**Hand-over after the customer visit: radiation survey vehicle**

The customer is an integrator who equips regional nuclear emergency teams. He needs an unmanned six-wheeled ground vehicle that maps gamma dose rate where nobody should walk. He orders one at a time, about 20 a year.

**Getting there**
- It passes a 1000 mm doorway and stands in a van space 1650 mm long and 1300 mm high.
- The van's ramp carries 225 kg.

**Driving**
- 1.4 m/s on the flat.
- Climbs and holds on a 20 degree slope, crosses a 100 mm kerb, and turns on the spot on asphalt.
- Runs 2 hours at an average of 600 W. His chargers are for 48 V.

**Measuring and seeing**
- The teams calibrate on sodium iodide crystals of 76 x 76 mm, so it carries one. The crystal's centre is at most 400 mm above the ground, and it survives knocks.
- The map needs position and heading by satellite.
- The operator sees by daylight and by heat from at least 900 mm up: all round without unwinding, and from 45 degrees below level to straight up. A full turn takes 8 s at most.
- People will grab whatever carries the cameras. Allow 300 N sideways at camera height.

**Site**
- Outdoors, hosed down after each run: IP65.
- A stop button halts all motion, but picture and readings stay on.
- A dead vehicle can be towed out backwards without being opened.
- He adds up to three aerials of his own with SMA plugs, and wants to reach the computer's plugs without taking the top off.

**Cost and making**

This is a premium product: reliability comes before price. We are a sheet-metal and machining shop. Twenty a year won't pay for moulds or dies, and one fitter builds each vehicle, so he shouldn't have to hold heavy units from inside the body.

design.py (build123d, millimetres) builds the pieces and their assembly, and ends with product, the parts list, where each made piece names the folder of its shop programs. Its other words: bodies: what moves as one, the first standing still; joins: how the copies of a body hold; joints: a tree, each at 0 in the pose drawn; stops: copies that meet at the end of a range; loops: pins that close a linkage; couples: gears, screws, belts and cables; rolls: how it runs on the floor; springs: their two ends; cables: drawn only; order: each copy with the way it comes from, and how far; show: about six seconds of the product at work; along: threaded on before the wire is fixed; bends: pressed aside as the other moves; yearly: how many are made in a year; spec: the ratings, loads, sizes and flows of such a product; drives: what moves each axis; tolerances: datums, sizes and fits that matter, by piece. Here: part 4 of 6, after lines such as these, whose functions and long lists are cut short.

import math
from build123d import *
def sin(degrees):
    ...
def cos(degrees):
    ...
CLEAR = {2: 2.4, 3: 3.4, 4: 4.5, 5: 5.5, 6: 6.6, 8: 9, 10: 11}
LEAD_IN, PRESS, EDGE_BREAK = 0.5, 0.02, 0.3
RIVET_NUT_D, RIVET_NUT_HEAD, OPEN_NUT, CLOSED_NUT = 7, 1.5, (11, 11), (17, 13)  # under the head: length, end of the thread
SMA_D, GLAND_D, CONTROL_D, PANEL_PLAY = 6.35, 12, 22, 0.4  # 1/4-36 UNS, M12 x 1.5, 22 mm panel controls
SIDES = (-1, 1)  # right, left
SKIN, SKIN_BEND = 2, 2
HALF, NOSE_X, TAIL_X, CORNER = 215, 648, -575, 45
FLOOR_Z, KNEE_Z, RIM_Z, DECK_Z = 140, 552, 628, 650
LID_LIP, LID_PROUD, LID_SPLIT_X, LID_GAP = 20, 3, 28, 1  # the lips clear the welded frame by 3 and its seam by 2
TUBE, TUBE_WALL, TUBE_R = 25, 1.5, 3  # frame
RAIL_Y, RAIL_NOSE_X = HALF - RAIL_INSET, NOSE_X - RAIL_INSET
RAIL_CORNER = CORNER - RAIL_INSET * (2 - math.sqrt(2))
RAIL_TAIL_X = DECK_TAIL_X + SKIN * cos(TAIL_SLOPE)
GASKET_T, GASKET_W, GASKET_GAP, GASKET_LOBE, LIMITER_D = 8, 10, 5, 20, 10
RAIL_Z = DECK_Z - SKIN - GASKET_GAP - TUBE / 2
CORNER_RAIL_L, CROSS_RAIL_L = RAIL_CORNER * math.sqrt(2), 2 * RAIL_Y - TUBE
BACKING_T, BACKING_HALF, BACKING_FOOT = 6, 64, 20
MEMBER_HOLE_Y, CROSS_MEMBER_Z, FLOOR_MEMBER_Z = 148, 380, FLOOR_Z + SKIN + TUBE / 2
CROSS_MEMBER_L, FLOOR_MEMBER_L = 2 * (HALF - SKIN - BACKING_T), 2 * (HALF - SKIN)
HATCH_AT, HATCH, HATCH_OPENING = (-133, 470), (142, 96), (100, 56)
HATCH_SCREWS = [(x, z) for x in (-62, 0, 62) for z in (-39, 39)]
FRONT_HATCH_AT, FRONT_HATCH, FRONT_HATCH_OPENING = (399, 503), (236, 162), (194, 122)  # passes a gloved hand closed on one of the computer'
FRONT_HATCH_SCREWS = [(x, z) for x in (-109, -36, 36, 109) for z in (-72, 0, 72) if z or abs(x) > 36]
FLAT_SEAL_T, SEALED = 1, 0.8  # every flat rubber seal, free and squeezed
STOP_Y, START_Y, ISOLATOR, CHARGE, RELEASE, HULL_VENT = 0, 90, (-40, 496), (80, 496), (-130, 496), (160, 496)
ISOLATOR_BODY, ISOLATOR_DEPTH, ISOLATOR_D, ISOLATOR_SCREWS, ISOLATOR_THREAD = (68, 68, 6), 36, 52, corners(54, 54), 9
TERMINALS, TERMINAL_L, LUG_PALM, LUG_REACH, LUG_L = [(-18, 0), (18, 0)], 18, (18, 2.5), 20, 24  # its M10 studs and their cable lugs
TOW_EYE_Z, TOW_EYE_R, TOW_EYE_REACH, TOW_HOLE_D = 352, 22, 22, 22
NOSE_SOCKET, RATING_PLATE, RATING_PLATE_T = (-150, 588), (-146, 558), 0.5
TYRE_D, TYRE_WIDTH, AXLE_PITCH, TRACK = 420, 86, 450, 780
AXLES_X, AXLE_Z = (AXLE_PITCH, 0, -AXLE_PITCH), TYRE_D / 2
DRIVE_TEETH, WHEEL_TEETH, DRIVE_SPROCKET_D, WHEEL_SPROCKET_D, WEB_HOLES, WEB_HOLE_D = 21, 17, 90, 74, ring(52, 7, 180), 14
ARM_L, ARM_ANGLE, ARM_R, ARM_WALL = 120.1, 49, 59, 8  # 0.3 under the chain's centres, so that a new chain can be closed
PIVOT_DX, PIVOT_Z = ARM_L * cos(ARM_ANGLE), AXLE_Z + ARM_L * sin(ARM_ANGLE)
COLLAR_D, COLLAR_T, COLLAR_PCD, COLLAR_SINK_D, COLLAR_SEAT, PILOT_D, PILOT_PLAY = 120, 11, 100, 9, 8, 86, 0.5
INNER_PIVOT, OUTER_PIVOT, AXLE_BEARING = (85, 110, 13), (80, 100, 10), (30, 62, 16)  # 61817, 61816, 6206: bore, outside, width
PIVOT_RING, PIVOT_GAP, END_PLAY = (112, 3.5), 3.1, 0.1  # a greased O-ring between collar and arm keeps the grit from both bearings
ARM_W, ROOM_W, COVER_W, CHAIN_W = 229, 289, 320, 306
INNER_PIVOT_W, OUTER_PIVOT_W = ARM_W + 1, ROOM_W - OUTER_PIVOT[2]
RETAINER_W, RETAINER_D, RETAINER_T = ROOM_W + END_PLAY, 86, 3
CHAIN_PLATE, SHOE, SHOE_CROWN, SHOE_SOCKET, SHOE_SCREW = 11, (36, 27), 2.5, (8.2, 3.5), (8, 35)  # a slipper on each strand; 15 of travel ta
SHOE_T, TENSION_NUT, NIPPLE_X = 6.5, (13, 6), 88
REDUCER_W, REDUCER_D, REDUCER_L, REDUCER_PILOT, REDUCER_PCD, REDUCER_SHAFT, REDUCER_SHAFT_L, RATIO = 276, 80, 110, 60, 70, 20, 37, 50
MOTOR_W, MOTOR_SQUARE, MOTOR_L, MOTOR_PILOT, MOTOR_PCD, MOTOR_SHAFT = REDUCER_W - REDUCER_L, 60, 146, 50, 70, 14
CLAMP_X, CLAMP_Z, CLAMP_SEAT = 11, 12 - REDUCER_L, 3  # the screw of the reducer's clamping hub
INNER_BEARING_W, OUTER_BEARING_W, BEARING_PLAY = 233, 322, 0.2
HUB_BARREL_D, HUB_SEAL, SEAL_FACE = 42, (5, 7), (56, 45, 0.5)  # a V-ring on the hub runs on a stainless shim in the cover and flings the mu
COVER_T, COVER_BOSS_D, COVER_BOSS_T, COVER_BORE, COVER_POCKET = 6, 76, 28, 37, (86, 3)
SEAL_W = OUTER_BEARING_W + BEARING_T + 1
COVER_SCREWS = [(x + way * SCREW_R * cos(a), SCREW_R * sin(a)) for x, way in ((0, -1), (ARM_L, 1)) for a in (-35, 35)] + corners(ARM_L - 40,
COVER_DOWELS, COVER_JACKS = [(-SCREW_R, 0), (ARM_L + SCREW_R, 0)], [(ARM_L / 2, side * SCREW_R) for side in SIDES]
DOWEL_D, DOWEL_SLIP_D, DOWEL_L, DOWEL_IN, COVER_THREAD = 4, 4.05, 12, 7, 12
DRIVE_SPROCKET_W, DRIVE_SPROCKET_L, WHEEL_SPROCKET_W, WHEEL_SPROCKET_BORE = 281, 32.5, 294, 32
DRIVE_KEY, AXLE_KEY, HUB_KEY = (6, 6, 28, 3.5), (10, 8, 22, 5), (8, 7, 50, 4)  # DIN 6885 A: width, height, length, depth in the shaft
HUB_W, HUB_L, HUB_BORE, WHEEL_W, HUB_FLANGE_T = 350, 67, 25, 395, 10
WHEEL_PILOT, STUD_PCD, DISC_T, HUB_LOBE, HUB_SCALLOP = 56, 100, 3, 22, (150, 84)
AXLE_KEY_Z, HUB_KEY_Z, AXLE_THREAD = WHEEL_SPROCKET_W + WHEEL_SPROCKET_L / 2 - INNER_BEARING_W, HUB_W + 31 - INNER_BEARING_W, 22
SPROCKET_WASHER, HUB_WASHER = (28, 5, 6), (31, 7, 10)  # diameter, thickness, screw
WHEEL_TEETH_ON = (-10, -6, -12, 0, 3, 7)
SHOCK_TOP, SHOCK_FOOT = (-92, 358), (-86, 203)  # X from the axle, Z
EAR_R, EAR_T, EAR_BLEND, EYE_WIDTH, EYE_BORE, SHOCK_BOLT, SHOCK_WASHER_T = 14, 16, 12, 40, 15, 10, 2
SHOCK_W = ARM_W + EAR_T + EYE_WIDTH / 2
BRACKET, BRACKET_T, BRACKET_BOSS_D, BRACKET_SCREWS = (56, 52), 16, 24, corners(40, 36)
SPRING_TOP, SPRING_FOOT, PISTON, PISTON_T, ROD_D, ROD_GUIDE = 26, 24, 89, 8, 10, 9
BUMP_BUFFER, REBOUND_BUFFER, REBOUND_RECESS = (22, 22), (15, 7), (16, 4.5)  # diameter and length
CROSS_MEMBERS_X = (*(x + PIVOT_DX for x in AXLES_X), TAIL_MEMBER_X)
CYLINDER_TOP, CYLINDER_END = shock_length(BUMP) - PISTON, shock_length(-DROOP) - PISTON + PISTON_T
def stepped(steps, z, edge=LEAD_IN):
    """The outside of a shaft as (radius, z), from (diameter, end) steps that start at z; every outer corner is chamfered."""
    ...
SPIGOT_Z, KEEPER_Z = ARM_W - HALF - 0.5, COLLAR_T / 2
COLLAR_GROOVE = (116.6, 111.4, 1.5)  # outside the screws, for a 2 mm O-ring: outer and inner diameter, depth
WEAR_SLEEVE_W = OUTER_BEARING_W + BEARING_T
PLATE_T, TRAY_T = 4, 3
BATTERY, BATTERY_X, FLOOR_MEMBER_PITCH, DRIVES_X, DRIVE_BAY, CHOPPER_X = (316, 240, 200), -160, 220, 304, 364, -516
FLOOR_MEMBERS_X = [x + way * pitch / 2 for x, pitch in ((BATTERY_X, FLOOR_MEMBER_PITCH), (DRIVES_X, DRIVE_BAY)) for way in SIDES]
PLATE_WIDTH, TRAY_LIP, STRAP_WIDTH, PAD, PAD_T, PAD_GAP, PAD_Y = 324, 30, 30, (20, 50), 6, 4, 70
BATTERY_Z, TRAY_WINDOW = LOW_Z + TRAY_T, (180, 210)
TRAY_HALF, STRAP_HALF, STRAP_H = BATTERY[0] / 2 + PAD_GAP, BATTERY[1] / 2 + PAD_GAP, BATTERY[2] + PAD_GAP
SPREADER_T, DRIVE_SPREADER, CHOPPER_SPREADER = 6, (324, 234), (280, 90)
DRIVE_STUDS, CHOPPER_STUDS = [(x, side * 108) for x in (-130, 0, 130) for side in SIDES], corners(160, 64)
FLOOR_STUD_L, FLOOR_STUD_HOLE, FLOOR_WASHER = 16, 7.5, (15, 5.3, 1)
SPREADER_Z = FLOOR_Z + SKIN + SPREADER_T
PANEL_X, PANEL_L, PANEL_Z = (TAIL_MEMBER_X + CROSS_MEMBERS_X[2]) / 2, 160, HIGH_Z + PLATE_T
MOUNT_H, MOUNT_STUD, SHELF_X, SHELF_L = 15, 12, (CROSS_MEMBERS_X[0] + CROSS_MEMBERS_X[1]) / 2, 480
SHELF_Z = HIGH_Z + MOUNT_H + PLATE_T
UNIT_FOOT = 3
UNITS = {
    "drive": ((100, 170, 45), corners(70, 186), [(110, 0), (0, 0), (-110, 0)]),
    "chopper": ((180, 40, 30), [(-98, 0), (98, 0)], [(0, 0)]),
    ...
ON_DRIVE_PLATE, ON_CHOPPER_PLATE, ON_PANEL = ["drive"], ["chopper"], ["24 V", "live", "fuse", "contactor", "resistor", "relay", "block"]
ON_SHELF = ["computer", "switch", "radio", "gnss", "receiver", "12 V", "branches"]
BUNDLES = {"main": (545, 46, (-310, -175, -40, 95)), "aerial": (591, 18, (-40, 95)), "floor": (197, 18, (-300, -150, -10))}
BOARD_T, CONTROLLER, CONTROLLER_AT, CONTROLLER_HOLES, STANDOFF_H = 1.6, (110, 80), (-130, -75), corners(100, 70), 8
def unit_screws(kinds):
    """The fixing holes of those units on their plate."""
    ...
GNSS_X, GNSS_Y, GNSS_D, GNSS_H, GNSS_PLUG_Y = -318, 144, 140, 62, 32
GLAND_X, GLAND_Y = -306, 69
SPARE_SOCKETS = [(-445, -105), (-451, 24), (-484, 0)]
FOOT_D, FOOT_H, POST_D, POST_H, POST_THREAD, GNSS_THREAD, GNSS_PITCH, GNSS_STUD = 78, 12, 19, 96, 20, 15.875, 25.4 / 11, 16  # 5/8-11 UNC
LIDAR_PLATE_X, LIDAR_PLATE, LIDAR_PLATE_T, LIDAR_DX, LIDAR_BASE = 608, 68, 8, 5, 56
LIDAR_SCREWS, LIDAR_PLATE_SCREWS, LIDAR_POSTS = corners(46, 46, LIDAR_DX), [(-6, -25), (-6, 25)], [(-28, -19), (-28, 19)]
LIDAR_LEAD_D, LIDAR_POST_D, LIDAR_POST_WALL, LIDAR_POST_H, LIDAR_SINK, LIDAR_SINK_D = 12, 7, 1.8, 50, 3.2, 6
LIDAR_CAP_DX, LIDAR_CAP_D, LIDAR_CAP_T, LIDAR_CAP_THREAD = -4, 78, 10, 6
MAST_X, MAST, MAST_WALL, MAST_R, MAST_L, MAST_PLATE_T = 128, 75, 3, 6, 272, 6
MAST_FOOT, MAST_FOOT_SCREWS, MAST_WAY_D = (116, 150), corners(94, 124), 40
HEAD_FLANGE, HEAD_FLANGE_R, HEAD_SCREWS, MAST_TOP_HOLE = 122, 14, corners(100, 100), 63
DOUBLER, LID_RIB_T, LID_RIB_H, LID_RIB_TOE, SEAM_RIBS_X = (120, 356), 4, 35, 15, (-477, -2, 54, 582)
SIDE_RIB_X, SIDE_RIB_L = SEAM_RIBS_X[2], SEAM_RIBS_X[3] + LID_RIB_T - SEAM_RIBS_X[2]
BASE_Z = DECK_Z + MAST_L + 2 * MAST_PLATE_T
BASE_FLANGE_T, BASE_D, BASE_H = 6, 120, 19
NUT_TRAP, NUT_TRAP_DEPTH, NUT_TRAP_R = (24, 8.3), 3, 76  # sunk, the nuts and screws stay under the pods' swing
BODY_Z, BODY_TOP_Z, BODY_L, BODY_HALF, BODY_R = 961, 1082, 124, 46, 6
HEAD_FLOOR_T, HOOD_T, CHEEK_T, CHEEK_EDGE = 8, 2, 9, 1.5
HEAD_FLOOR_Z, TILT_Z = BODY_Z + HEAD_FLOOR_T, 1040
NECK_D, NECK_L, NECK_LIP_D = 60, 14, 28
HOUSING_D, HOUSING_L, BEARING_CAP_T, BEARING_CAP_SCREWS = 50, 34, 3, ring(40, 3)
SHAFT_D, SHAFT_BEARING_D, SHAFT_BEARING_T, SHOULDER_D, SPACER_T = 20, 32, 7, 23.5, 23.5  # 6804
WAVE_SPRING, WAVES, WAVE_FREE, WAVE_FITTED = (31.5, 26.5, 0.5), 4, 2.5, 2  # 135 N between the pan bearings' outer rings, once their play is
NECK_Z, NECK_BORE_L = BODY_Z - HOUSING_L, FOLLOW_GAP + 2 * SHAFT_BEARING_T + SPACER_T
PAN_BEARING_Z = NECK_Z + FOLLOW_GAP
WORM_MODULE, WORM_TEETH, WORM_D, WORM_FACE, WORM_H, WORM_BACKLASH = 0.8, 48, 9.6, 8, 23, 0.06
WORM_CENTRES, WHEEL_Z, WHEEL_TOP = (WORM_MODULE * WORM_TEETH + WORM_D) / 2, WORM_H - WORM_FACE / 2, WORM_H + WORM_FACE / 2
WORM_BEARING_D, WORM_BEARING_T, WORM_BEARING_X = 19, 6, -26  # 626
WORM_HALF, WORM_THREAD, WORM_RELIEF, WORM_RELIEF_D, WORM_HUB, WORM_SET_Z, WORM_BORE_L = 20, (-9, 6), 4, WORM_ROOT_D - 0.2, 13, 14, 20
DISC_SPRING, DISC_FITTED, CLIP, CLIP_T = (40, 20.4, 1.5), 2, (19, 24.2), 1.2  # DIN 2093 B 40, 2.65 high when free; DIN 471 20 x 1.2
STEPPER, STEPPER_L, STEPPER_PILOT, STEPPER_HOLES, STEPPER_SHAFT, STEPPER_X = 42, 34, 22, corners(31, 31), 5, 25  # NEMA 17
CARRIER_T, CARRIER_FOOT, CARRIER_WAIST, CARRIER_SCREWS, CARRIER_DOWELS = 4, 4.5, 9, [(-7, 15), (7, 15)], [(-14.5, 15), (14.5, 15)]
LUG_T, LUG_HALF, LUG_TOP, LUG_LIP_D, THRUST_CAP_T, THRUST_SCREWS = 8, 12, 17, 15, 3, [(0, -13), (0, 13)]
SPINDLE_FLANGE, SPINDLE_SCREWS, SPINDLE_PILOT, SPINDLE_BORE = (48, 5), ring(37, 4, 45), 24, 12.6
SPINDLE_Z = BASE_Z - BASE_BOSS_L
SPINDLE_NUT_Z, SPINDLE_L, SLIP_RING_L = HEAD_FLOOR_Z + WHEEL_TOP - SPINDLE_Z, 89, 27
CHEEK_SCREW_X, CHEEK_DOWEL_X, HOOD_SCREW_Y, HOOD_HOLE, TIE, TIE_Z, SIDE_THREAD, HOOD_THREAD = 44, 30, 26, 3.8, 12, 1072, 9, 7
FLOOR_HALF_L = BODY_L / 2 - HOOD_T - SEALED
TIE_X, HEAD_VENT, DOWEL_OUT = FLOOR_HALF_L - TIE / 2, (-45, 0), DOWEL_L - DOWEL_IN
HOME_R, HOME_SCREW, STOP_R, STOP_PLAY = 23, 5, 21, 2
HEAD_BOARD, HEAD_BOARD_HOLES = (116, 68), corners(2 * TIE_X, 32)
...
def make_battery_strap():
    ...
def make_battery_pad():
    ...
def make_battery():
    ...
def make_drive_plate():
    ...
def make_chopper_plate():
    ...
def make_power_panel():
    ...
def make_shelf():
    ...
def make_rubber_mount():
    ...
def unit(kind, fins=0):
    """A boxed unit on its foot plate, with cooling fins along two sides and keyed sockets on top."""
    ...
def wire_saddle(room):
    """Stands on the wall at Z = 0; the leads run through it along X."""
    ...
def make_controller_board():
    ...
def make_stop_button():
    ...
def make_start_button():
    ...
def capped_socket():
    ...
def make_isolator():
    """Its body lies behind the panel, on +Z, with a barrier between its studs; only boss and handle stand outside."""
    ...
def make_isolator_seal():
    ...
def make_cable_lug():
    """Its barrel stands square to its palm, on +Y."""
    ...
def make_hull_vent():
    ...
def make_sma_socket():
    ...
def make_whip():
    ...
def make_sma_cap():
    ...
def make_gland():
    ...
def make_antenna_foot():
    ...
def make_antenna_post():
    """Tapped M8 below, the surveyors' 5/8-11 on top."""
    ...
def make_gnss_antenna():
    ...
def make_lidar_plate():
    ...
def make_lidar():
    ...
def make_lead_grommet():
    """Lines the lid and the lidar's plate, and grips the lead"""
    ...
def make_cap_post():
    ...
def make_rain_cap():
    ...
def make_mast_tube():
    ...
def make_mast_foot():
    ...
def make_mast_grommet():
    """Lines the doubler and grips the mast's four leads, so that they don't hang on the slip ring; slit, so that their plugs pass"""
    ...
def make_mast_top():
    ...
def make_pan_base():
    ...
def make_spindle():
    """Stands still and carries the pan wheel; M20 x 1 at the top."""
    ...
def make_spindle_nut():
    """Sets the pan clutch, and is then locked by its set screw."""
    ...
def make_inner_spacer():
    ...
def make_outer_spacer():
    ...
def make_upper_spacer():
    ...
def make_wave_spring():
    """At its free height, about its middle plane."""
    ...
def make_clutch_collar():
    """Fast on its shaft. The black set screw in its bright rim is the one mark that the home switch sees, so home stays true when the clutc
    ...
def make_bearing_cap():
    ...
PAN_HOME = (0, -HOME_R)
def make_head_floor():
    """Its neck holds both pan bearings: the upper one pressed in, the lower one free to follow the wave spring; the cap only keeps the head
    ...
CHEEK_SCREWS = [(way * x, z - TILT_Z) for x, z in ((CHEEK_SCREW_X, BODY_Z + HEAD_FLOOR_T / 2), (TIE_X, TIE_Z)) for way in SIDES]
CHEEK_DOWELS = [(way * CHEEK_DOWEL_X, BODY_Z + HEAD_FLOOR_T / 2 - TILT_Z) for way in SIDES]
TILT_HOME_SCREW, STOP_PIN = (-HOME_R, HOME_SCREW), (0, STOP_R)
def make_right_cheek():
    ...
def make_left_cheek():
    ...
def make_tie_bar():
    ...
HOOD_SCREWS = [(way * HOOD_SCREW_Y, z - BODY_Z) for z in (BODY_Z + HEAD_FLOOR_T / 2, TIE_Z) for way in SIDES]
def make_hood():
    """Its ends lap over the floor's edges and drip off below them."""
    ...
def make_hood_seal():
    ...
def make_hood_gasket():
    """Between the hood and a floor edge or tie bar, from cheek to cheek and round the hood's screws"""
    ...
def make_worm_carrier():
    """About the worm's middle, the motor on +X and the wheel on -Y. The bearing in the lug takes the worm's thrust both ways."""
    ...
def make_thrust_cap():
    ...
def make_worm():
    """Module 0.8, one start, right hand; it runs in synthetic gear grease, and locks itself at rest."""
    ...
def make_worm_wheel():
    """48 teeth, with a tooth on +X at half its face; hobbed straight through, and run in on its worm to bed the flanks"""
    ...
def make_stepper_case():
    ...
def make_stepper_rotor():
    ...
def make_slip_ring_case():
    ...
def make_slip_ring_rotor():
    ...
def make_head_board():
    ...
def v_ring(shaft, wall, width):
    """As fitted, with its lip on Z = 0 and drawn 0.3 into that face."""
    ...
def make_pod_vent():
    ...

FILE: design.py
def make_analyser():
    with BuildPart() as part:
        revolve(half_section(stepped([(ANALYSER_D, ANALYSER_H + 12)], 0, 1)), Axis.Z)
        holes(under(0), [(0, 0)], 44, 12)
        extrude(rectangle(*JACK[:2], 0, facing_x(ANALYSER_D / 2), [(0, ANALYSER_H + 12 - JACK_DOWN)]), -JACK[2], mode=Mode.SUBTRACT)
    return part.part


def make_analyser_plug():
    """An angled RJ45 plug; its lead leaves toward -Y"""
    with BuildPart() as part:
        extrude(rectangle(JACK[0], JACK[1] + PRESS), -JACK[2])
        extrude(rectangle(*JACK_PLUG[:2], 2), JACK_PLUG[2])
    return part.part


def make_foam_pad():
    """Its slot lets the analyser's lead through."""
    with BuildPart() as part:
        extrude(circles(FOAM_PAD_D, bore=30), FOAM_T)
        extrude(rectangle(FOAM_PAD_D, 10, spots=[(FOAM_PAD_D / 2, 0)]), FOAM_T, mode=Mode.SUBTRACT)
    return part.part


def make_crystal_collar():
    return washer(PROBE_BORE + FOAM_SQUEEZE, CRYSTAL_D, FOAM_T)


def make_foam_collar():
    return washer(PROBE_BORE + FOAM_SQUEEZE, PMT_D, FOAM_T)


def make_probe_socket():
    """M12 x 1.5 behind its flange, M12 x 1 for the plug."""
    with BuildPart() as part:
        extrude(rectangle(24, 24, 3), 2.5)
        extrude(circles(GLAND_D, level(-10)), 22)
    return part.part


def make_probe_plug():
    with BuildPart() as part:
        revolve(half_section([(7, 0), (7.5, 1), (7.5, 13), (6, 14), (6, PLUG_L)]), Axis.Z)
        holes(under(0), [(0, 0)], GLAND_D, 10)
    return part.part


def make_plug_boot():
    return turned([(5.5, 0), (5.5, BOOT_L / 3), (3.5, BOOT_L)])


PROBE_DX = PROBE_X - NOSE_X


def saddle_plan():
    half = [(0, SADDLE_HALF), (SADDLE_FOOT_T, SADDLE_HALF), (SADDLE_FOOT_T, HORN_Y), (HORN_X, HORN_Y)]
    with BuildSketch() as sketch:
        add(polygon(half + [(x, -y) for x, y in half[::-1]], rounds=[((SADDLE_FOOT_T, side * HORN_Y), 3.5) for side in SIDES]))
        with Locations((PROBE_DX, 0)):
            Circle(PROBE_D / 2, mode=Mode.SUBTRACT)
    return sketch.sketch


def make_saddle():
    with BuildPart() as part:
        extrude(saddle_plan(), BAND_WIDTH / 2, both=True)
        holes(facing_x(SADDLE_FOOT_T), [(side * SADDLE_SCREW_Y, 0) for side in SIDES], CLEAR[6], SADDLE_FOOT_T)
        tapped(facing_x(HORN_X), [(side * BAND_SCREW_Y, 0) for side in SIDES], 4, BAND_THREAD)
    return part.part


def make_band():
    """About the probe's axis; its ears stand off the saddle, so that the screws draw it tight."""
    r, x = PROBE_D / 2, HORN_X + BAND_GAP - PROBE_DX
    with BuildPart() as part:
        with BuildSketch():
            Circle(r + BAND_T)
            Circle(r, mode=Mode.SUBTRACT)
            Rectangle(2 * r, 3 * r, align=(Align.MAX, Align.CENTER), mode=Mode.SUBTRACT)
            add(strip([(x, HORN_Y), (x, r), (0, r)], BAND_T, BAND_T))
            add(strip([(0, -r), (x, -r), (x, -HORN_Y)], BAND_T, BAND_T))
        extrude(amount=BAND_WIDTH / 2, both=True)
        holes(facing_x(x + BAND_T), [(side * BAND_SCREW_Y, 0) for side in SIDES], CLEAR[4], BAND_T)
    return part.part


def make_cage_frame():
    with BuildPart() as part:
        with BuildSketch():
            RectangleRounded(*CAGE_FRAME, 4)
            for y, z in CAGE_SCREWS:
                with Locations((y - math.copysign(7, y), z)):
                    SlotCenterToCenter(14, 2 * CAGE_LUG_R)
            RectangleRounded(CAGE_FRAME[0] - 2 * CAGE_BAR, CAGE_FRAME[1] - 2 * CAGE_BAR, 3, mode=Mode.SUBTRACT)
        extrude(amount=CAGE_T)
        holes(level(CAGE_T), CAGE_SCREWS, CLEAR[6], CAGE_T)
    return part.part


def wire(path):
    with BuildPart() as part:
        with BuildSketch(Plane(path @ 0, z_dir=path % 0)):
            Circle(WIRE_D / 2)
        sweep(path=path)
    return part.part


def wire_u(radius, leg):
    with BuildLine() as path:
        Line((-leg, -radius), (0, -radius))
        ThreePointArc((0, -radius), (radius, 0), (0, radius))
        Line((0, radius), (-leg, radius))
    return wire(path.wire())


def make_cage_hoop():
    return wire_u(HOOP_R, HOOP_LEG)


def make_cage_rib():
    return wire_u(RIB_R, RIB_LEG)

def make_cage_keel():
    """Down the front, under the rib and up to the frame."""
    with BuildLine() as path:
        Line((KEEL_R, KEEL_LEG), (KEEL_R, 0))
        bend = CenterArc((0, 0), KEEL_R, 0, -90 - KEEL_RISE)
        tail = PolarLine(bend @ 1, KEEL_TAIL, 180 - KEEL_RISE)
        kink = JernArc(tail @ 1, tail % 1, KEEL_KINK, KEEL_RISE)
        PolarLine(kink @ 1, KEEL_STUB, 180)
    return wire(path.wire())


# ======== Places
UP, DOWN, AHEAD, BACK, LEFT, RIGHT = (0, 0, 1), (0, 0, -1), (1, 0, 0), (-1, 0, 0), (0, 1, 0), (0, -1, 0)
MODULES = [(side, x) for side in SIDES for x in AXLES_X]
SIX = range(len(MODULES))


def at(origin, z_dir=UP, x_dir=None):
    return Location(Plane(origin, x_dir or (LEFT if z_dir[0] else AHEAD), z_dir))


def spread(place, spots, z=0):
    return [place * Pos(x, y, z) for x, y in spots]


def outward(k):
    return (0, MODULES[k][0], 0)


def on_pivot(k, w, x_dir=DOWN):
    side, x = MODULES[k]
    return at((x + PIVOT_DX, side * w, PIVOT_Z), outward(k), x_dir)


def on_motor(k, w):
    """Its sockets look to where there is room for the plugs."""
    return on_pivot(k, w, BACK if MODULES[k][1] else AHEAD)


def on_arm(k, w):
    return on_pivot(k, w, (-cos(ARM_ANGLE), 0, -sin(ARM_ANGLE)))


def on_output(k, w):
    return on_arm(k, w) * Rot(0, 0, 180)


def on_axle(k, w):
    return on_arm(k, w) * Pos(ARM_L, 0, 0) * Rot(0, 0, WHEEL_TEETH_ON[k] * 360 / WHEEL_TEETH)


def on_eye(k, eye, w=SHOCK_W):
    side, x = MODULES[k]
    return at((x + eye[0], side * w, eye[1]), outward(k))


def along_shock(k, start, end):
    a, b = on_eye(k, start).position, on_eye(k, end).position
    way = (b - a).normalized()
    return Location(Plane(a, Vector(LEFT).cross(way), way))


def on_wall(side, w, x=0, z=0):
    """A flat piece that is drawn in X and height, with its inner face at w on the right, or its outer face on the left."""
    return at((x, side * w, z), RIGHT)


FLIP, ON_SEAL = Rot(180, 0, 0), Pos(0, 0, SEALED)
EYES = [on_eye(k, eye, ARM_W + EAR_T) for k in SIX for eye in (SHOCK_TOP, SHOCK_FOOT)]
FLANKS = [on_arm(k, ARM_W) * flank(side).location for k in SIX for side in SIDES]
SADDLES = {name: [at((x, side * (HALF - SKIN), z), (0, -side, 0)) for side in SIDES for x in places] for name, (z, _, places) in BUNDLES.items()}
HATCHES, FRONT_HATCHES = ([at((x, side * HALF, z), (0, side, 0)) for side in SIDES] for x, z in (HATCH_AT, FRONT_HATCH_AT))
HATCH_FIXINGS = [place for rear, front in zip(HATCHES, FRONT_HATCHES) for place in spread(rear, HATCH_SCREWS) + spread(front, FRONT_HATCH_SCREWS)]
NOSE, DECK, MAST_AXIS = at((NOSE_X, 0, 0), AHEAD), Pos(0, 0, DECK_Z), Pos(MAST_X, 0, 0)
CONTROLS = {"stop": Pos(TAIL_X, 0, 0) * SLOPE.location * Pos(STOP_Y, 0), "start": Pos(TAIL_X, 0, 0) * SLOPE.location * Pos(START_Y, 0), "charge": at((TAIL_X, *CHARGE), BACK),
            "release": at((TAIL_X, *RELEASE), BACK)}
VENT, ISOLATOR_PLACE = at((TAIL_X, *HULL_VENT), BACK), at((TAIL_X + SKIN, *ISOLATOR), AHEAD)
CABLE_LUGS = spread(ISOLATOR_PLACE * ON_SEAL, TERMINALS, ISOLATOR_DEPTH)
DRIVE_PLATE, PANEL, SHELF, TRAY = Pos(DRIVES_X, 0, SPREADER_Z), Pos(PANEL_X, 0, PANEL_Z), Pos(SHELF_X, 0, SHELF_Z), Pos(BATTERY_X, 0, BATTERY_Z)
CHOPPER_PLATE = at((CHOPPER_X, 0, SPREADER_Z), UP, LEFT)
PLATES = [(DRIVE_PLATE, ON_DRIVE_PLATE), (CHOPPER_PLATE, ON_CHOPPER_PLATE), (PANEL, ON_PANEL), (SHELF, ON_SHELF)]
FLOOR_NUTS = spread(DRIVE_PLATE, DRIVE_STUDS) + spread(CHOPPER_PLATE, CHOPPER_STUDS)
STRAP_PADS = [pad for side in SIDES for pad in (at((0, side * PAD_Y, STRAP_H), DOWN), at((0, side * STRAP_HALF, PAD[1]), (0, -side, 0)))]
TRAY_PADS = [at((way * TRAY_HALF, side * PAD_Y, TRAY_LIP - TRAY_T - PAD[0] / 2), (-way, 0, 0), UP) for way in SIDES for side in SIDES]
UNIT_PLACES = {kind: spread(plate, UNITS[kind][2]) for plate, kinds in PLATES for kind in kinds}
CONTROLLER_PLACE = SHELF * Pos(*CONTROLLER_AT, STANDOFF_H)
GNSS_POSTS, GLANDS = [(GNSS_X, side * GNSS_Y) for side in SIDES], [(GLAND_X, side * GLAND_Y) for side in SIDES]
GNSS_PLUGS = [DECK * Pos(GNSS_X, side * (GNSS_Y - GNSS_PLUG_Y), FOOT_H + POST_H - 14) * FLIP for side in SIDES]
LIDAR = DECK * Pos(LIDAR_PLATE_X, 0, LIDAR_PLATE_T)
TILT = MAST_AXIS * Pos(0, 0, TILT_Z)
CHEEKS = [TILT * at((0, side * BODY_HALF, 0), (0, side, 0), (-side, 0, 0)) for side in SIDES]
CARRIERS = [MAST_AXIS * Pos(0, WORM_CENTRES, HEAD_FLOOR_Z + WORM_H), TILT * at((0, WORM_H - BODY_HALF, -WORM_CENTRES), LEFT)]
WORMS = [carrier * at((0, 0, 0), AHEAD, RIGHT) for carrier in CARRIERS]
STEPPERS = [carrier * at((STEPPER_X, 0, 0), BACK, RIGHT) for carrier in CARRIERS]
LUGS = [carrier * at((WORM_BEARING_X, 0, 0), BACK, RIGHT) for carrier in CARRIERS]
STATORS = [STEPPERS[0] * Rot(0, 0, 90), STEPPERS[1]]
WORM_WHEELS = [MAST_AXIS * at((0, 0, HEAD_FLOOR_Z + WHEEL_Z), UP, LEFT), TILT * at((0, WHEEL_Z - BODY_HALF, 0), LEFT, DOWN)]
CLUTCHES = [MAST_AXIS * at((0, 0, HEAD_FLOOR_Z), UP, RIGHT), TILT * at((0, -BODY_HALF, 0), LEFT, BACK)]
SPINDLE_TOP = MAST_AXIS * Pos(0, 0, SPINDLE_Z + SPINDLE_L)
HOOD_GASKETS = [MAST_AXIS * at((way * FLOOR_HALF_L, 0, z), (way, 0, 0)) for z in (BODY_Z + HEAD_FLOOR_T / 2, TIE_Z) for way in SIDES]
HOMES = [MAST_AXIS * Pos(*PAN_HOME, HEAD_FLOOR_Z), TILT * at((-HOME_R, -BODY_HALF, 0), LEFT, UP)]
HEAD_BEARINGS = [MAST_AXIS * Pos(0, 0, PAN_BEARING_Z + z) for z in (0, SHAFT_BEARING_T + SPACER_T)] + CHEEKS
POD_BRACKETS = [cheek * Pos(0, 0, CHEEK_T + POD_GAP) for cheek in CHEEKS]
PODS = [TILT * Pos(0, side * POD_Y, 0) for side in SIDES]
POD_FRONTS, POD_BACKS = [pod * at((POD_END, 0, 0), AHEAD) for pod in PODS], [pod * at((-POD_END, 0, 0), BACK, RIGHT) for pod in PODS]
POD_FLOORS, POD_ROOFS = [pod * Pos(0, 0, POD_WALL - POD[1] / 2) for pod in PODS], [pod * Pos(0, 0, POD[1] / 2) for pod in PODS]
JUNCTIONS = [pod * at((back, 0, JUNCTION_Z), BACK, RIGHT) for pod, back in zip(PODS, CAMERA_BACKS)]
WIPER = POD_FRONTS[1] * Pos(*WIPER_AT) * Rot(0, 0, WIPER_PARK)
HEAD_BOARD_PLACE = MAST_AXIS * Pos(0, 0, TIE_Z - TIE / 2) * FLIP
PROBE = Pos(PROBE_X, 0, PROBE_Z)
ANALYSER_JACK = PROBE * at((ANALYSER_D / 2, 0, ANALYSER_TOP - JACK_DOWN), AHEAD)
PROBE_SOCKETS = [NOSE * Pos(*NOSE_SOCKET), PROBE * Pos(0, 0, PROBE_H + PROBE_CAP_T)]
PROBE_PLUGS = [place * ON_SEAL * Pos(0, 0, 2.5) for place in PROBE_SOCKETS]

if __name__ == "__main__":
    side_wall, backing_plate, side_rail, corner_rail = make_side_wall(), make_backing_plate(), make_side_rail(), make_corner_rail()
    cross_member, floor_member, hatch, hatch_gasket = make_cross_member(), make_floor_member(), make_hatch(), make_hatch_gasket()

    def copies(places, piece):
        return [place * piece for place in places]

    def six(frame, w, piece, spots=((0, 0),), turn=Location()):
        """Copies in every drive module."""
        return [place * turn * piece for k in SIX for place in spread(frame(k, w), spots)]

    assembly = Compound(children=[
        Pos(0, 0, FLOOR_Z) * make_floor(),  # Floor-1
        *[on_wall(side, HALF - SKIN * (side < 0)) * side_wall for side in SIDES],  # Side wall
        Pos(NOSE_X, 0, 0) * make_nose_plate(),  # Nose plate-1
        Pos(TAIL_X, 0, 0) * make_tail_plate(),  # Tail plate-1
        *copies([on_wall(side, HALF - SKIN - BACKING_T * (side < 0), TAIL_X, TOW_EYE_Z) for side in SIDES], make_tow_eye()),  # Tow eye
        *[on_wall(side, HALF - SKIN - BACKING_T * (side < 0), x + PIVOT_DX, PIVOT_Z) * backing_plate for side, x in MODULES],  # Backing plate
        *[at((x, -FLOOR_MEMBER_L / 2, FLOOR_MEMBER_Z), UP, LEFT) * floor_member for x in FLOOR_MEMBERS_X],  # Floor member
        *[at((x, -CROSS_MEMBER_L / 2, CROSS_MEMBER_Z), UP, LEFT) * cross_member for x in CROSS_MEMBERS_X],  # Cross member
        *[at((RAIL_TAIL_X, side * RAIL_Y, RAIL_Z), (0, 0, -side)) * side_rail for side in SIDES],  # Side rail
        *copies([at((RAIL_TAIL_X, side * RAIL_Y, RAIL_Z), AHEAD) for side in SIDES], make_rail_cap()),  # Rail cap
        Location((RAIL_NOSE_X - RAIL_CORNER, -RAIL_Y, RAIL_Z), 45) * corner_rail,  # Corner rail-1
        Location((RAIL_NOSE_X, RAIL_Y - RAIL_CORNER, RAIL_Z), 135) * corner_rail,  # Corner rail-2
        Location((RAIL_NOSE_X, RAIL_CORNER - RAIL_Y, RAIL_Z), 90) * make_nose_rail(),  # Nose rail-1
        at((RAIL_TAIL_X + TUBE / 2, -CROSS_RAIL_L / 2, RAIL_Z), UP, LEFT) * make_cross_rail(),  # Cross rail-1
        at((LID_SPLIT_X, -CROSS_RAIL_L / 2, RAIL_Z), UP, LEFT) * make_seam_rail(),  # Seam rail-1
        *copies([place * Pos(0, 0, -SPREADER_T) for place in FLOOR_NUTS], weld_stud(5, FLOOR_STUD_L)),  # Floor stud
        *copies([place * Pos(0, 0, -SKIN) * FLIP for place in HATCH_FIXINGS], clinch_nut(5)),  # Hatch nut
        *copies([place * FLIP for place in spread(NOSE, NOSE_NUTS, -SKIN)], clinch_nut(6)),  # Nose nut
        *copies([Pos(x, y, RAIL_Z + TUBE / 2) for x, y in LID_SCREWS], rivet_nut(*CLOSED_NUT)),  # Rail rivet nut
        *copies([Pos(x, side * MEMBER_HOLE_Y, FLOOR_MEMBER_Z + TUBE / 2) for x in FLOOR_MEMBERS_X[:2] for side in SIDES], rivet_nut(*OPEN_NUT)),  # Floor rivet nut
        *copies([Pos(x, side * MEMBER_HOLE_Y, CROSS_MEMBER_Z + TUBE / 2) for x in CROSS_MEMBERS_X for side in SIDES], rivet_nut(*OPEN_NUT)),  # Member rivet nut
        Pos(0, 0, RAIL_Z + (TUBE + GASKET_GAP - GASKET_T) / 2) * make_front_lid_gasket(),  # Front lid gasket-1
        Pos(0, 0, RAIL_Z + (TUBE + GASKET_GAP - GASKET_T) / 2) * make_rear_lid_gasket(),  # Rear lid gasket-1
        DECK * make_front_lid(),  # Front lid-1
        DECK * make_rear_lid(),  # Rear lid-1
        DECK * Pos(MAST_X, 0, -SKIN - BACKING_T) * make_mast_doubler(),  # Mast doubler-1
        *copies([DECK * at((SIDE_RIB_X, side * DOUBLER[1] / 2 + LID_RIB_T * (side > 0), -SKIN), RIGHT) for side in SIDES], make_side_rib()),  # Side rib
        *copies([DECK * at((x, -DOUBLER[1] / 2, -SKIN), AHEAD) for x in SEAM_RIBS_X], make_seam_rib()),  # Seam rib
        *copies(spread(DECK, LID_SCREWS, RIVET_NUT_HEAD - SKIN - GASKET_GAP), washer(LIMITER_D, 5.3, GASKET_GAP - RIVET_NUT_HEAD)),  # Gasket limiter
        *copies(spread(DECK, LID_SCREWS), button_screw(5, 16)),  # Locked lid screw
        *[one * hatch_gasket for one in HATCHES],  # Hatch gasket
        *copies(FRONT_HATCHES, make_front_hatch_gasket()),  # Front hatch gasket
        *[one * ON_SEAL * hatch for one in HATCHES],  # Hatch
        *copies([one * ON_SEAL for one in FRONT_HATCHES], make_front_hatch()),  # Front hatch
        *copies([place * Pos(0, 0, SEALED + SKIN) for place in HATCH_FIXINGS], cap_screw(5, 10)),  # Locked hatch screw
        NOSE * Pos(*RATING_PLATE) * make_rating_plate(),  # Rating plate-1
        *six(on_pivot, HALF, make_pivot_tube()),  # Pivot tube
        *six(on_pivot, HALF + COLLAR_GROOVE[2] / 2, o_ring(112, 2)),  # Collar O-ring
        *six(on_pivot, HALF + COLLAR_SEAT, cap_screw(5, 16), COLLAR_SCREWS),  # Locked collar screw
        *six(on_pivot, HALF - DOWEL_OUT, dowel(), [TUBE_DOWEL]),  # Collar dowel
        *six(on_pivot, HALF + KEEPER_Z, set_screw(5, 16), [(REDUCER_D / 2 + 16, 0)], Rot(0, 90, 0)),  # Locked keeper screw
        *six(on_pivot, RETAINER_W, make_retainer()),  # Retainer
        *six(on_pivot, RETAINER_W + RETAINER_T, button_screw(6, 30), REDUCER_SCREWS),  # Locked reducer screw
        *six(on_pivot, REDUCER_W, make_reducer_case()),  # Reducer case
        *six(on_output, REDUCER_W, make_reducer_output()),  # Reducer output
        *six(on_pivot, REDUCER_W, make_reducer_input()),  # Reducer input
        *six(on_pivot, REDUCER_W + CLAMP_Z, cap_screw(4, 12), [(CLAMP_X, CLAMP_SEAT)], Rot(-90, 0, 0)),  # Hub clamp screw
        *six(on_motor, MOTOR_W, make_motor_case()),  # Motor stator
        *six(on_pivot, MOTOR_W, make_motor_rotor()),  # Motor rotor
        *six(on_pivot, MOTOR_W - 7, cap_screw(5, 16), MOTOR_SCREWS, FLIP),  # Locked motor screw
        *copies([on_arm(k, ARM_W) for k in SIX[:3]], make_right_arm()),  # Right arm
        *copies([on_arm(k, ARM_W) for k in SIX[3:]], make_left_arm()),  # Left arm
        *six(on_pivot, INNER_PIVOT_W, inner_ring(*INNER_PIVOT)),  # Large pivot bearing inner ring
        *six(on_arm, INNER_PIVOT_W, outer_ring(*INNER_PIVOT)),  # Large pivot bearing outer ring
        *six(on_pivot, OUTER_PIVOT_W, inner_ring(*OUTER_PIVOT)),  # Small pivot bearing inner ring
        *six(on_arm, OUTER_PIVOT_W, outer_ring(*OUTER_PIVOT)),  # Small pivot bearing outer ring
        *six(on_pivot, ARM_W - PIVOT_GAP / 2, o_ring(*PIVOT_RING)),  # Pivot O-ring
        *six(on_arm, COVER_W, make_arm_cover()),  # Arm cover
        *six(on_arm, COVER_W - DOWEL_IN, dowel(), COVER_DOWELS),  # Cover dowel
        *six(on_arm, COVER_W + COVER_T, cap_screw(4, 16), COVER_SCREWS),  # Locked cover screw
        *six(on_arm, CHAIN_W, make_chain()),  # Chain
        *copies([place * Pos(0, 0, -ARM_WALL) for place in FLANKS], make_chain_shoe()),  # Chain shoe
        *copies([place * Pos(0, 0, SHOE_SCREW[1] - ARM_WALL - SHOE_SOCKET[1]) for place in FLANKS], set_screw(*SHOE_SCREW)),  # Tension screw
        *copies(FLANKS, nut(SHOE_SCREW[0], *TENSION_NUT)),  # Tension nut
        *copies([on_arm(k, ARM_W) * flank(MODULES[k][0], NIPPLE_X).location for k in SIX], make_grease_nipple()),  # Grease nipple
        *six(on_output, DRIVE_SPROCKET_W, make_drive_sprocket()),  # Drive sprocket
        *six(on_output, DRIVE_SPROCKET_W + DRIVE_SPROCKET_L / 2, parallel_key(DRIVE_KEY), [(REDUCER_SHAFT / 2 - DRIVE_KEY[3], 0)]),  # Drive key
        *six(on_output, DRIVE_SPROCKET_W + DRIVE_SPROCKET_L, make_sprocket_washer()),  # Sprocket washer
        *six(on_output, DRIVE_SPROCKET_W + DRIVE_SPROCKET_L + SPROCKET_WASHER[1], sunk_screw(6, 20)),  # Locked sprocket screw
        *six(on_axle, INNER_BEARING_W, make_axle()),  # Axle
        *copies([on_axle(k, w) for k in SIX for w in (INNER_BEARING_W, OUTER_BEARING_W)], inner_ring(*AXLE_BEARING)),  # Axle bearing inner ring
        *copies([on_axle(k, w) for k in SIX for w in (INNER_BEARING_W, OUTER_BEARING_W)], outer_ring(*AXLE_BEARING)),  # Axle bearing outer ring
        *six(on_axle, SEAL_W, make_shaft_seal()),  # Shaft seal
        *six(on_axle, WEAR_SLEEVE_W, make_wear_sleeve()),  # Wear sleeve
        *six(on_axle, COVER_W + COVER_BOSS_T - SEAL_FACE[2], washer(*SEAL_FACE)),  # Seal face
        *six(on_axle, COVER_W + COVER_BOSS_T, v_ring(HUB_BARREL_D, *HUB_SEAL)),  # Hub seal
        *six(on_axle, WHEEL_SPROCKET_W, make_wheel_sprocket()),  # Wheel sprocket
        *six(on_axle, INNER_BEARING_W + AXLE_KEY_Z, parallel_key(AXLE_KEY), [(WHEEL_SPROCKET_BORE / 2 - AXLE_KEY[3], 0)]),  # Axle key
        *six(on_axle, INNER_BEARING_W + HUB_KEY_Z, parallel_key(HUB_KEY), [(HUB_BORE / 2 - HUB_KEY[3], 0)]),  # Hub key
        *six(on_axle, HUB_W, make_hub()),  # Hub
        *six(on_axle, HUB_W + HUB_L, make_hub_washer()),  # Hub washer
        *six(on_axle, HUB_W + HUB_L + HUB_WASHER[1], sunk_screw(10, 25)),  # Locked hub screw
        *six(on_axle, WHEEL_W - HUB_FLANGE_T, cap_screw(10, 25), STUDS, FLIP),  # Locked wheel stud
        *six(on_axle, WHEEL_W + DISC_T, lock_nut(10), STUDS),  # Wheel nut
        *six(on_axle, WHEEL_W, make_rim()),  # Rim
        *six(on_axle, TRACK / 2, make_tyre()),  # Tyre
        *copies([on_eye(k, SHOCK_TOP, HALF) for k in SIX], make_shock_bracket()),  # Shock bracket
        *copies([place for k in SIX for place in spread(on_eye(k, SHOCK_TOP, HALF), BRACKET_SCREWS, BRACKET_T)], cap_screw(6, 25)),  # Locked bracket screw
        *copies([along_shock(k, SHOCK_TOP, SHOCK_FOOT) for k in SIX], make_shock_body()),  # Shock body
        *copies([along_shock(k, SHOCK_FOOT, SHOCK_TOP) for k in SIX], make_shock_rod()),  # Shock rod
        *copies([along_shock(k, SHOCK_TOP, SHOCK_FOOT) * Pos(0, 0, SPRING_TOP) for k in SIX], make_shock_spring()),  # Shock spring
        *copies([along_shock(k, SHOCK_FOOT, SHOCK_TOP) * Pos(0, 0, SPRING_FOOT) for k in SIX], buffer(*BUMP_BUFFER, ROD_D - 0.3)),  # Bump buffer
        *copies([along_shock(k, SHOCK_TOP, SHOCK_FOOT) * Pos(0, 0, CYLINDER_END + REBOUND_RECESS[1]) * FLIP for k in SIX], buffer(*REBOUND_BUFFER, ROD_D + 0.3)),  # Rebound buffer
        *copies(EYES, make_eye_sleeve()),  # Eye sleeve
        *copies([eye * Pos(0, 0, EYE_WIDTH) for eye in EYES], washer(20, 10.5, SHOCK_WASHER_T)),  # Shock washer
        *copies([eye * Pos(0, 0, EYE_WIDTH + SHOCK_WASHER_T) for eye in EYES], cap_screw(SHOCK_BOLT, 55)),  # Locked shock bolt
        TRAY * Pos(0, 0, -TRAY_T) * make_battery_tray(),  # Battery tray-1
        TRAY * make_battery(),  # Battery-1
        *copies([Pos(x, 0, BATTERY_Z) for x in FLOOR_MEMBERS_X[:2]], make_battery_strap()),  # Battery strap
        *copies([Pos(x, 0, BATTERY_Z) * pad for x in FLOOR_MEMBERS_X[:2] for pad in STRAP_PADS] + [TRAY * pad for pad in TRAY_PADS], make_battery_pad()),  # Battery pad
        *copies(spread(TRAY, PLATE_SCREWS, TRAY_T), cap_screw(5, 20)),  # Locked strap screw
        DRIVE_PLATE * Pos(0, 0, -SPREADER_T) * make_drive_plate(),  # Drive plate-1
        CHOPPER_PLATE * Pos(0, 0, -SPREADER_T) * make_chopper_plate(),  # Chopper plate-1
        *copies(FLOOR_NUTS, washer(*FLOOR_WASHER)),  # Floor washer
        *copies([place * Pos(0, 0, FLOOR_WASHER[2]) for place in FLOOR_NUTS], lock_nut(5)),  # Floor nut
        PANEL * Pos(0, 0, -PLATE_T) * make_power_panel(),  # Power panel-1
        SHELF * Pos(0, 0, -PLATE_T) * make_shelf(),  # Shelf-1
        *copies(spread(SHELF, SHELF_SCREWS, -PLATE_T - MOUNT_H), make_rubber_mount()),  # Rubber mount
        *copies(spread(PANEL, PANEL_SCREWS), cap_screw(5, 16)),  # Locked plate screw
        *copies(spread(SHELF, SHELF_SCREWS), cap_screw(5, 10)),  # Locked shelf screw
        *copies(UNIT_PLACES["drive"], unit("drive", 9)),  # Servo drive
        *copies(UNIT_PLACES["chopper"], unit("chopper", 15)),  # Brake chopper
        *copies(UNIT_PLACES["24 V"], unit("24 V", 9)),  # Converter 24 V
        *copies(UNIT_PLACES["12 V"], unit("12 V", 9)),  # Converter 12 V
        *copies(UNIT_PLACES["live"], unit("live")),  # Live fuse box
        *copies(UNIT_PLACES["branches"], unit("branches")),  # Fuse box 12 V
        *copies(UNIT_PLACES["fuse"], unit("fuse")),  # Main fuse
        *copies(UNIT_PLACES["contactor"], unit("contactor")),  # Contactor
        *copies(UNIT_PLACES["resistor"], unit("resistor")),  # Precharge resistor
        *copies(UNIT_PLACES["relay"], unit("relay")),  # Precharge relay
        *copies(UNIT_PLACES["block"], unit("block")),  # Distribution block
        *copies(UNIT_PLACES["computer"], unit("computer", 15)),  # Computer
        *copies(UNIT_PLACES["switch"], unit("switch")),  # Ethernet hub
        *copies(UNIT_PLACES["radio"], unit("radio", 9)),  # Radio
        *copies(UNIT_PLACES["gnss"], unit("gnss")),  # GNSS receiver
        *copies(UNIT_PLACES["receiver"], unit("receiver")),  # Remote receiver
        *copies([place for plate, kinds in PLATES for place in spread(plate, unit_screws(kinds), UNIT_FOOT)], cap_screw(4, 8)),  # Locked unit screw
        *copies(SADDLES["main"], wire_saddle(BUNDLES["main"][1])),  # Wide wire saddle
        *copies(SADDLES["aerial"] + SADDLES["floor"], wire_saddle(BUNDLES["floor"][1])),  # Wire saddle
        *copies(spread(SHELF, CONTROLLER_POSTS), standoff(3, 5.5, STANDOFF_H)),  # Standoff

        CONTROLLER_PLACE * make_controller_board(),  # Controller board-1
        *copies(spread(CONTROLLER_PLACE, CONTROLLER_HOLES, BOARD_T) + spread(HEAD_BOARD_PLACE, HEAD_BOARD_HOLES, BOARD_T), cap_screw(3, 6)),  # Locked board screw
        CONTROLS["stop"] * ON_SEAL * make_stop_button(),  # Stop button-1
        CONTROLS["start"] * ON_SEAL * make_start_button(),  # Start button-1
        ISOLATOR_PLACE * ON_SEAL * make_isolator(),  # Isolator-1
        *copies([place * FLIP for place in spread(ISOLATOR_PLACE, ISOLATOR_SCREWS, -SKIN)], cap_screw(5, 10)),  # Locked isolator screw
        *copies(CABLE_LUGS, make_cable_lug()),  # Cable lug
        *copies([lug * Pos(0, 0, LUG_PALM[1]) for lug in CABLE_LUGS], lock_nut(10)),  # Terminal nut
        CONTROLS["charge"] * ON_SEAL * capped_socket(),  # Charge socket-1
        CONTROLS["release"] * ON_SEAL * capped_socket(),  # Brake release socket-1
        *copies([place * Pos(0, 0, -SKIN) * FLIP for place in CONTROLS.values()], nut(CONTROL_D, 27, 6)),  # Control nut
        *copies(CONTROLS.values(), washer(28, CONTROL_D, FLAT_SEAL_T)),  # Control seal
        ISOLATOR_PLACE * make_isolator_seal(),  # Isolator seal-1
        VENT * ON_SEAL * make_hull_vent(),  # Hull vent-1
        *copies([VENT, *PROBE_SOCKETS, *spread(DECK, GLANDS)], washer(16, GLAND_D, FLAT_SEAL_T)),  # Gland seal
        *copies([place * Pos(0, 0, -SKIN) * FLIP for place in [VENT, PROBE_SOCKETS[0], *spread(DECK, GLANDS)]], nut(GLAND_D, 18, 6)),  # Gland nut
        *copies(spread(DECK * ON_SEAL, GLANDS), make_gland()),  # Gland
        *copies(spread(DECK, SMA_SOCKETS), make_sma_socket()),  # SMA socket
        *copies([place * FLIP for place in spread(DECK, SMA_SOCKETS, -SKIN)], nut(SMA_D, 8, 2.5)),  # SMA nut
        *copies(spread(DECK, SMA_SOCKETS[:2], 2.5), make_whip()),  # Whip antenna
        *copies(spread(DECK, SPARE_SOCKETS, 2.5), make_sma_cap()),  # SMA cap
        *copies(spread(DECK, GNSS_POSTS), make_antenna_foot()),  # Antenna foot
        *copies(spread(DECK, GNSS_POSTS, FOOT_H), make_antenna_post()),  # Antenna post
        *copies(spread(DECK, GNSS_POSTS, -SKIN - 2), washer(24, 8.4, 2)),  # Antenna washer
        *copies([place * FLIP for place in spread(DECK, GNSS_POSTS, -SKIN - 2)], cap_screw(8, 30)),  # Locked antenna screw
        *copies([DECK * at((GNSS_X, side * GNSS_Y, FOOT_H + POST_H), UP, (-side, 0, 0)) for side in SIDES], make_gnss_antenna()),  # GNSS antenna
        *copies(GNSS_PLUGS, make_plug_boot()),  # Antenna boot
        LIDAR * Pos(0, 0, -LIDAR_PLATE_T) * make_lidar_plate(),  # Lidar plate-1
        LIDAR * Pos(LIDAR_DX, 0) * make_lidar(),  # Lidar-1
        *copies(spread(LIDAR, LIDAR_SCREWS, 4), cap_screw(3, 10)),  # Lidar screw
        LIDAR * Pos(0, 0, -LIDAR_PLATE_T - SKIN) * make_lead_grommet(),  # Lead grommet-1
        *copies(spread(LIDAR, LIDAR_POSTS), make_cap_post()),  # Cap post
        LIDAR * Pos(LIDAR_CAP_DX, 0, LIDAR_POST_H) * make_rain_cap(),  # Rain cap-1
        *copies([place * FLIP for place in spread(LIDAR, LIDAR_POSTS, LIDAR_SINK - LIDAR_PLATE_T)], cap_screw(3, 60)),  # Locked post screw
        *copies([place * FLIP for place in spread(LIDAR, LIDAR_PLATE_SCREWS, -LIDAR_PLATE_T - SKIN)], cap_screw(4, 8)),  # Locked lidar plate screw
        MAST_AXIS * DECK * make_mast_foot(),  # Mast foot-1
        MAST_AXIS * DECK * Pos(0, 0, MAST_PLATE_T) * make_mast_tube(),  # Mast tube-1
        MAST_AXIS * Pos(0, 0, BASE_Z - MAST_PLATE_T) * make_mast_top(),  # Mast top-1
        *copies(spread(MAST_AXIS * DECK, MAST_FOOT_SCREWS, MAST_PLATE_T), cap_screw(6, 25)),  # Mast screw
        *copies([place * FLIP for place in spread(MAST_AXIS * DECK, MAST_FOOT_SCREWS, -SKIN - BACKING_T)], lock_nut(6)),  # Mast nut
        MAST_AXIS * DECK * Pos(0, 0, -SKIN - BACKING_T) * make_mast_grommet(),  # Mast grommet-1
        MAST_AXIS * Pos(0, 0, BASE_Z) * make_pan_base(),  # Pan base-1
        *copies([place * FLIP for place in spread(MAST_AXIS, HEAD_SCREWS, BASE_Z - MAST_PLATE_T)], button_screw(5, 16)),  # Head screw
        *copies([MAST_AXIS * Pos(x, y, BASE_Z + BASE_FLANGE_T - NUT_TRAP_DEPTH) * Rot(0, 0, math.copysign(45, x * y)) for x, y in HEAD_SCREWS], lock_nut(5)),  # Head nut
        MAST_AXIS * at((0, 0, SPINDLE_Z), UP, RIGHT) * make_spindle(),  # Spindle-1
        *copies([place * FLIP for place in spread(MAST_AXIS, SPINDLE_SCREWS, SPINDLE_Z - SPINDLE_FLANGE[1])], cap_screw(4, 12)),  # Spindle screw
        MAST_AXIS * Pos(0, 0, SPINDLE_Z + SPINDLE_NUT_Z) * make_spindle_nut(),  # Locked spindle nut-1
        MAST_AXIS * at((SHAFT_D / 2 + 6, 0, SPINDLE_Z + SPINDLE_NUT_Z + 3), AHEAD) * set_screw(3, 6),  # Locked nut set screw-1
        SPINDLE_TOP * make_slip_ring_case(),  # Slip ring case-1
        SPINDLE_TOP * make_slip_ring_rotor(),  # Slip ring rotor-1
        *copies(HEAD_BEARINGS, inner_ring(SHAFT_D, SHAFT_BEARING_D, SHAFT_BEARING_T)),  # Head bearing inner ring
        *copies(HEAD_BEARINGS, outer_ring(SHAFT_D, SHAFT_BEARING_D, SHAFT_BEARING_T)),  # Head bearing outer ring
        MAST_AXIS * Pos(0, 0, PAN_BEARING_Z + SHAFT_BEARING_T) * make_inner_spacer(),  # Inner spacer-1
        MAST_AXIS * Pos(0, 0, NECK_Z + NECK_BORE_L) * make_upper_spacer(),  # Upper spacer-1
        MAST_AXIS * Pos(0, 0, PAN_BEARING_Z + SHAFT_BEARING_T + WAVE_FITTED / 2) * make_wave_spring(),  # Wave spring-1
        MAST_AXIS * Pos(0, 0, PAN_BEARING_Z + SHAFT_BEARING_T + WAVE_FITTED) * make_outer_spacer(),  # Outer spacer-1
        MAST_AXIS * Pos(0, 0, NECK_Z - BEARING_CAP_T) * make_bearing_cap(),  # Bearing cap-1
        *copies([place * FLIP for place in spread(MAST_AXIS, BEARING_CAP_SCREWS, NECK_Z - BEARING_CAP_T)], sunk_screw(3, 8)),  # Bearing cap screw
        MAST_AXIS * Pos(0, 0, BODY_Z) * make_head_floor(),  # Head floor-1
        MAST_AXIS * Pos(*HEAD_VENT, BODY_Z) * FLIP * make_pod_vent(),  # Head vent-1
        MAST_AXIS * Pos(0, 0, BASE_Z + BASE_H) * v_ring(NECK_D, 5, BODY_Z - BASE_Z - BASE_H),  # Neck seal-1
        CHEEKS[0] * make_right_cheek(),  # Right cheek-1
        CHEEKS[1] * make_left_cheek(),  # Left cheek-1
        *copies([place for cheek in CHEEKS for place in spread(cheek, CHEEK_SCREWS, CHEEK_T)], button_screw(4, 16)),  # Cheek screw
        *copies([place for cheek in CHEEKS for place in spread(cheek, CHEEK_DOWELS, -DOWEL_IN)], dowel()),  # Cheek dowel
        CHEEKS[0] * Pos(*STOP_PIN, 3) * dowel(),  # Stop pin-1
        *copies([MAST_AXIS * Pos(way * TIE_X, 0, TIE_Z) for way in SIDES], make_tie_bar()),  # Tie bar
        *copies(CHEEKS, make_hood_seal()),  # Hood seal
        *copies(HOOD_GASKETS, make_hood_gasket()),  # Hood gasket
        MAST_AXIS * Pos(0, 0, BODY_Z) * make_hood(),  # Hood-1
        *copies([place for way in SIDES for place in spread(MAST_AXIS * at((way * BODY_L / 2, 0, BODY_Z), (way, 0, 0), (0, way, 0)), HOOD_SCREWS)], button_screw(3, 8)),  # Locked hood screw
        HEAD_BOARD_PLACE * make_head_board(),  # Head board-1
        *copies(CARRIERS, make_worm_carrier()),  # Worm carrier
        *copies([place for carrier in CARRIERS for place in spread(carrier, CARRIER_SCREWS, CARRIER_FOOT - WORM_H)], cap_screw(4, 12)),  # Locked carrier screw
        *copies([place for carrier in CARRIERS for place in spread(carrier, CARRIER_DOWELS, -WORM_H - DOWEL_OUT)], dowel()),  # Carrier dowel
        *copies(WORMS, make_worm()),  # Worm
        *copies([worm * at((6, 0, WORM_SET_Z), AHEAD) for worm in WORMS], set_screw(3, 4)),  # Locked worm set screw
        *copies([lug * FLIP for lug in LUGS], washer(10.2, 6, WORM_BEARING_T)),  # Worm bearing inner ring
        *copies([lug * FLIP for lug in LUGS], washer(WORM_BEARING_D, 10.26, WORM_BEARING_T)),  # Worm bearing outer ring
        *copies(LUGS, washer(9, 3.2, 0.8)),  # Worm washer
        *copies([lug * Pos(0, 0, 0.8) for lug in LUGS], cap_screw(3, 8)),  # Locked worm end screw
        *copies([lug * Pos(0, 0, -WORM_BEARING_T - THRUST_CAP_T) for lug in LUGS], make_thrust_cap()),  # Thrust cap
        *copies([place for lug in LUGS for place in spread(lug, THRUST_SCREWS, LUG_T - WORM_BEARING_T)], cap_screw(3, 12)),  # Locked thrust screw
        *copies(STATORS, make_stepper_case()),  # Stepper stator
        *copies(STEPPERS, make_stepper_rotor()),  # Stepper rotor
        *copies([place for motor in STEPPERS for place in spread(motor, STEPPER_HOLES, CARRIER_T)], cap_screw(3, 8)),  # Stepper screw
        *copies(WORM_WHEELS, make_worm_wheel()),  # Worm wheel
        *copies([clutch * Pos(0, 0, CLIP_T) for clutch in CLUTCHES], make_clutch_collar()),  # Clutch collar
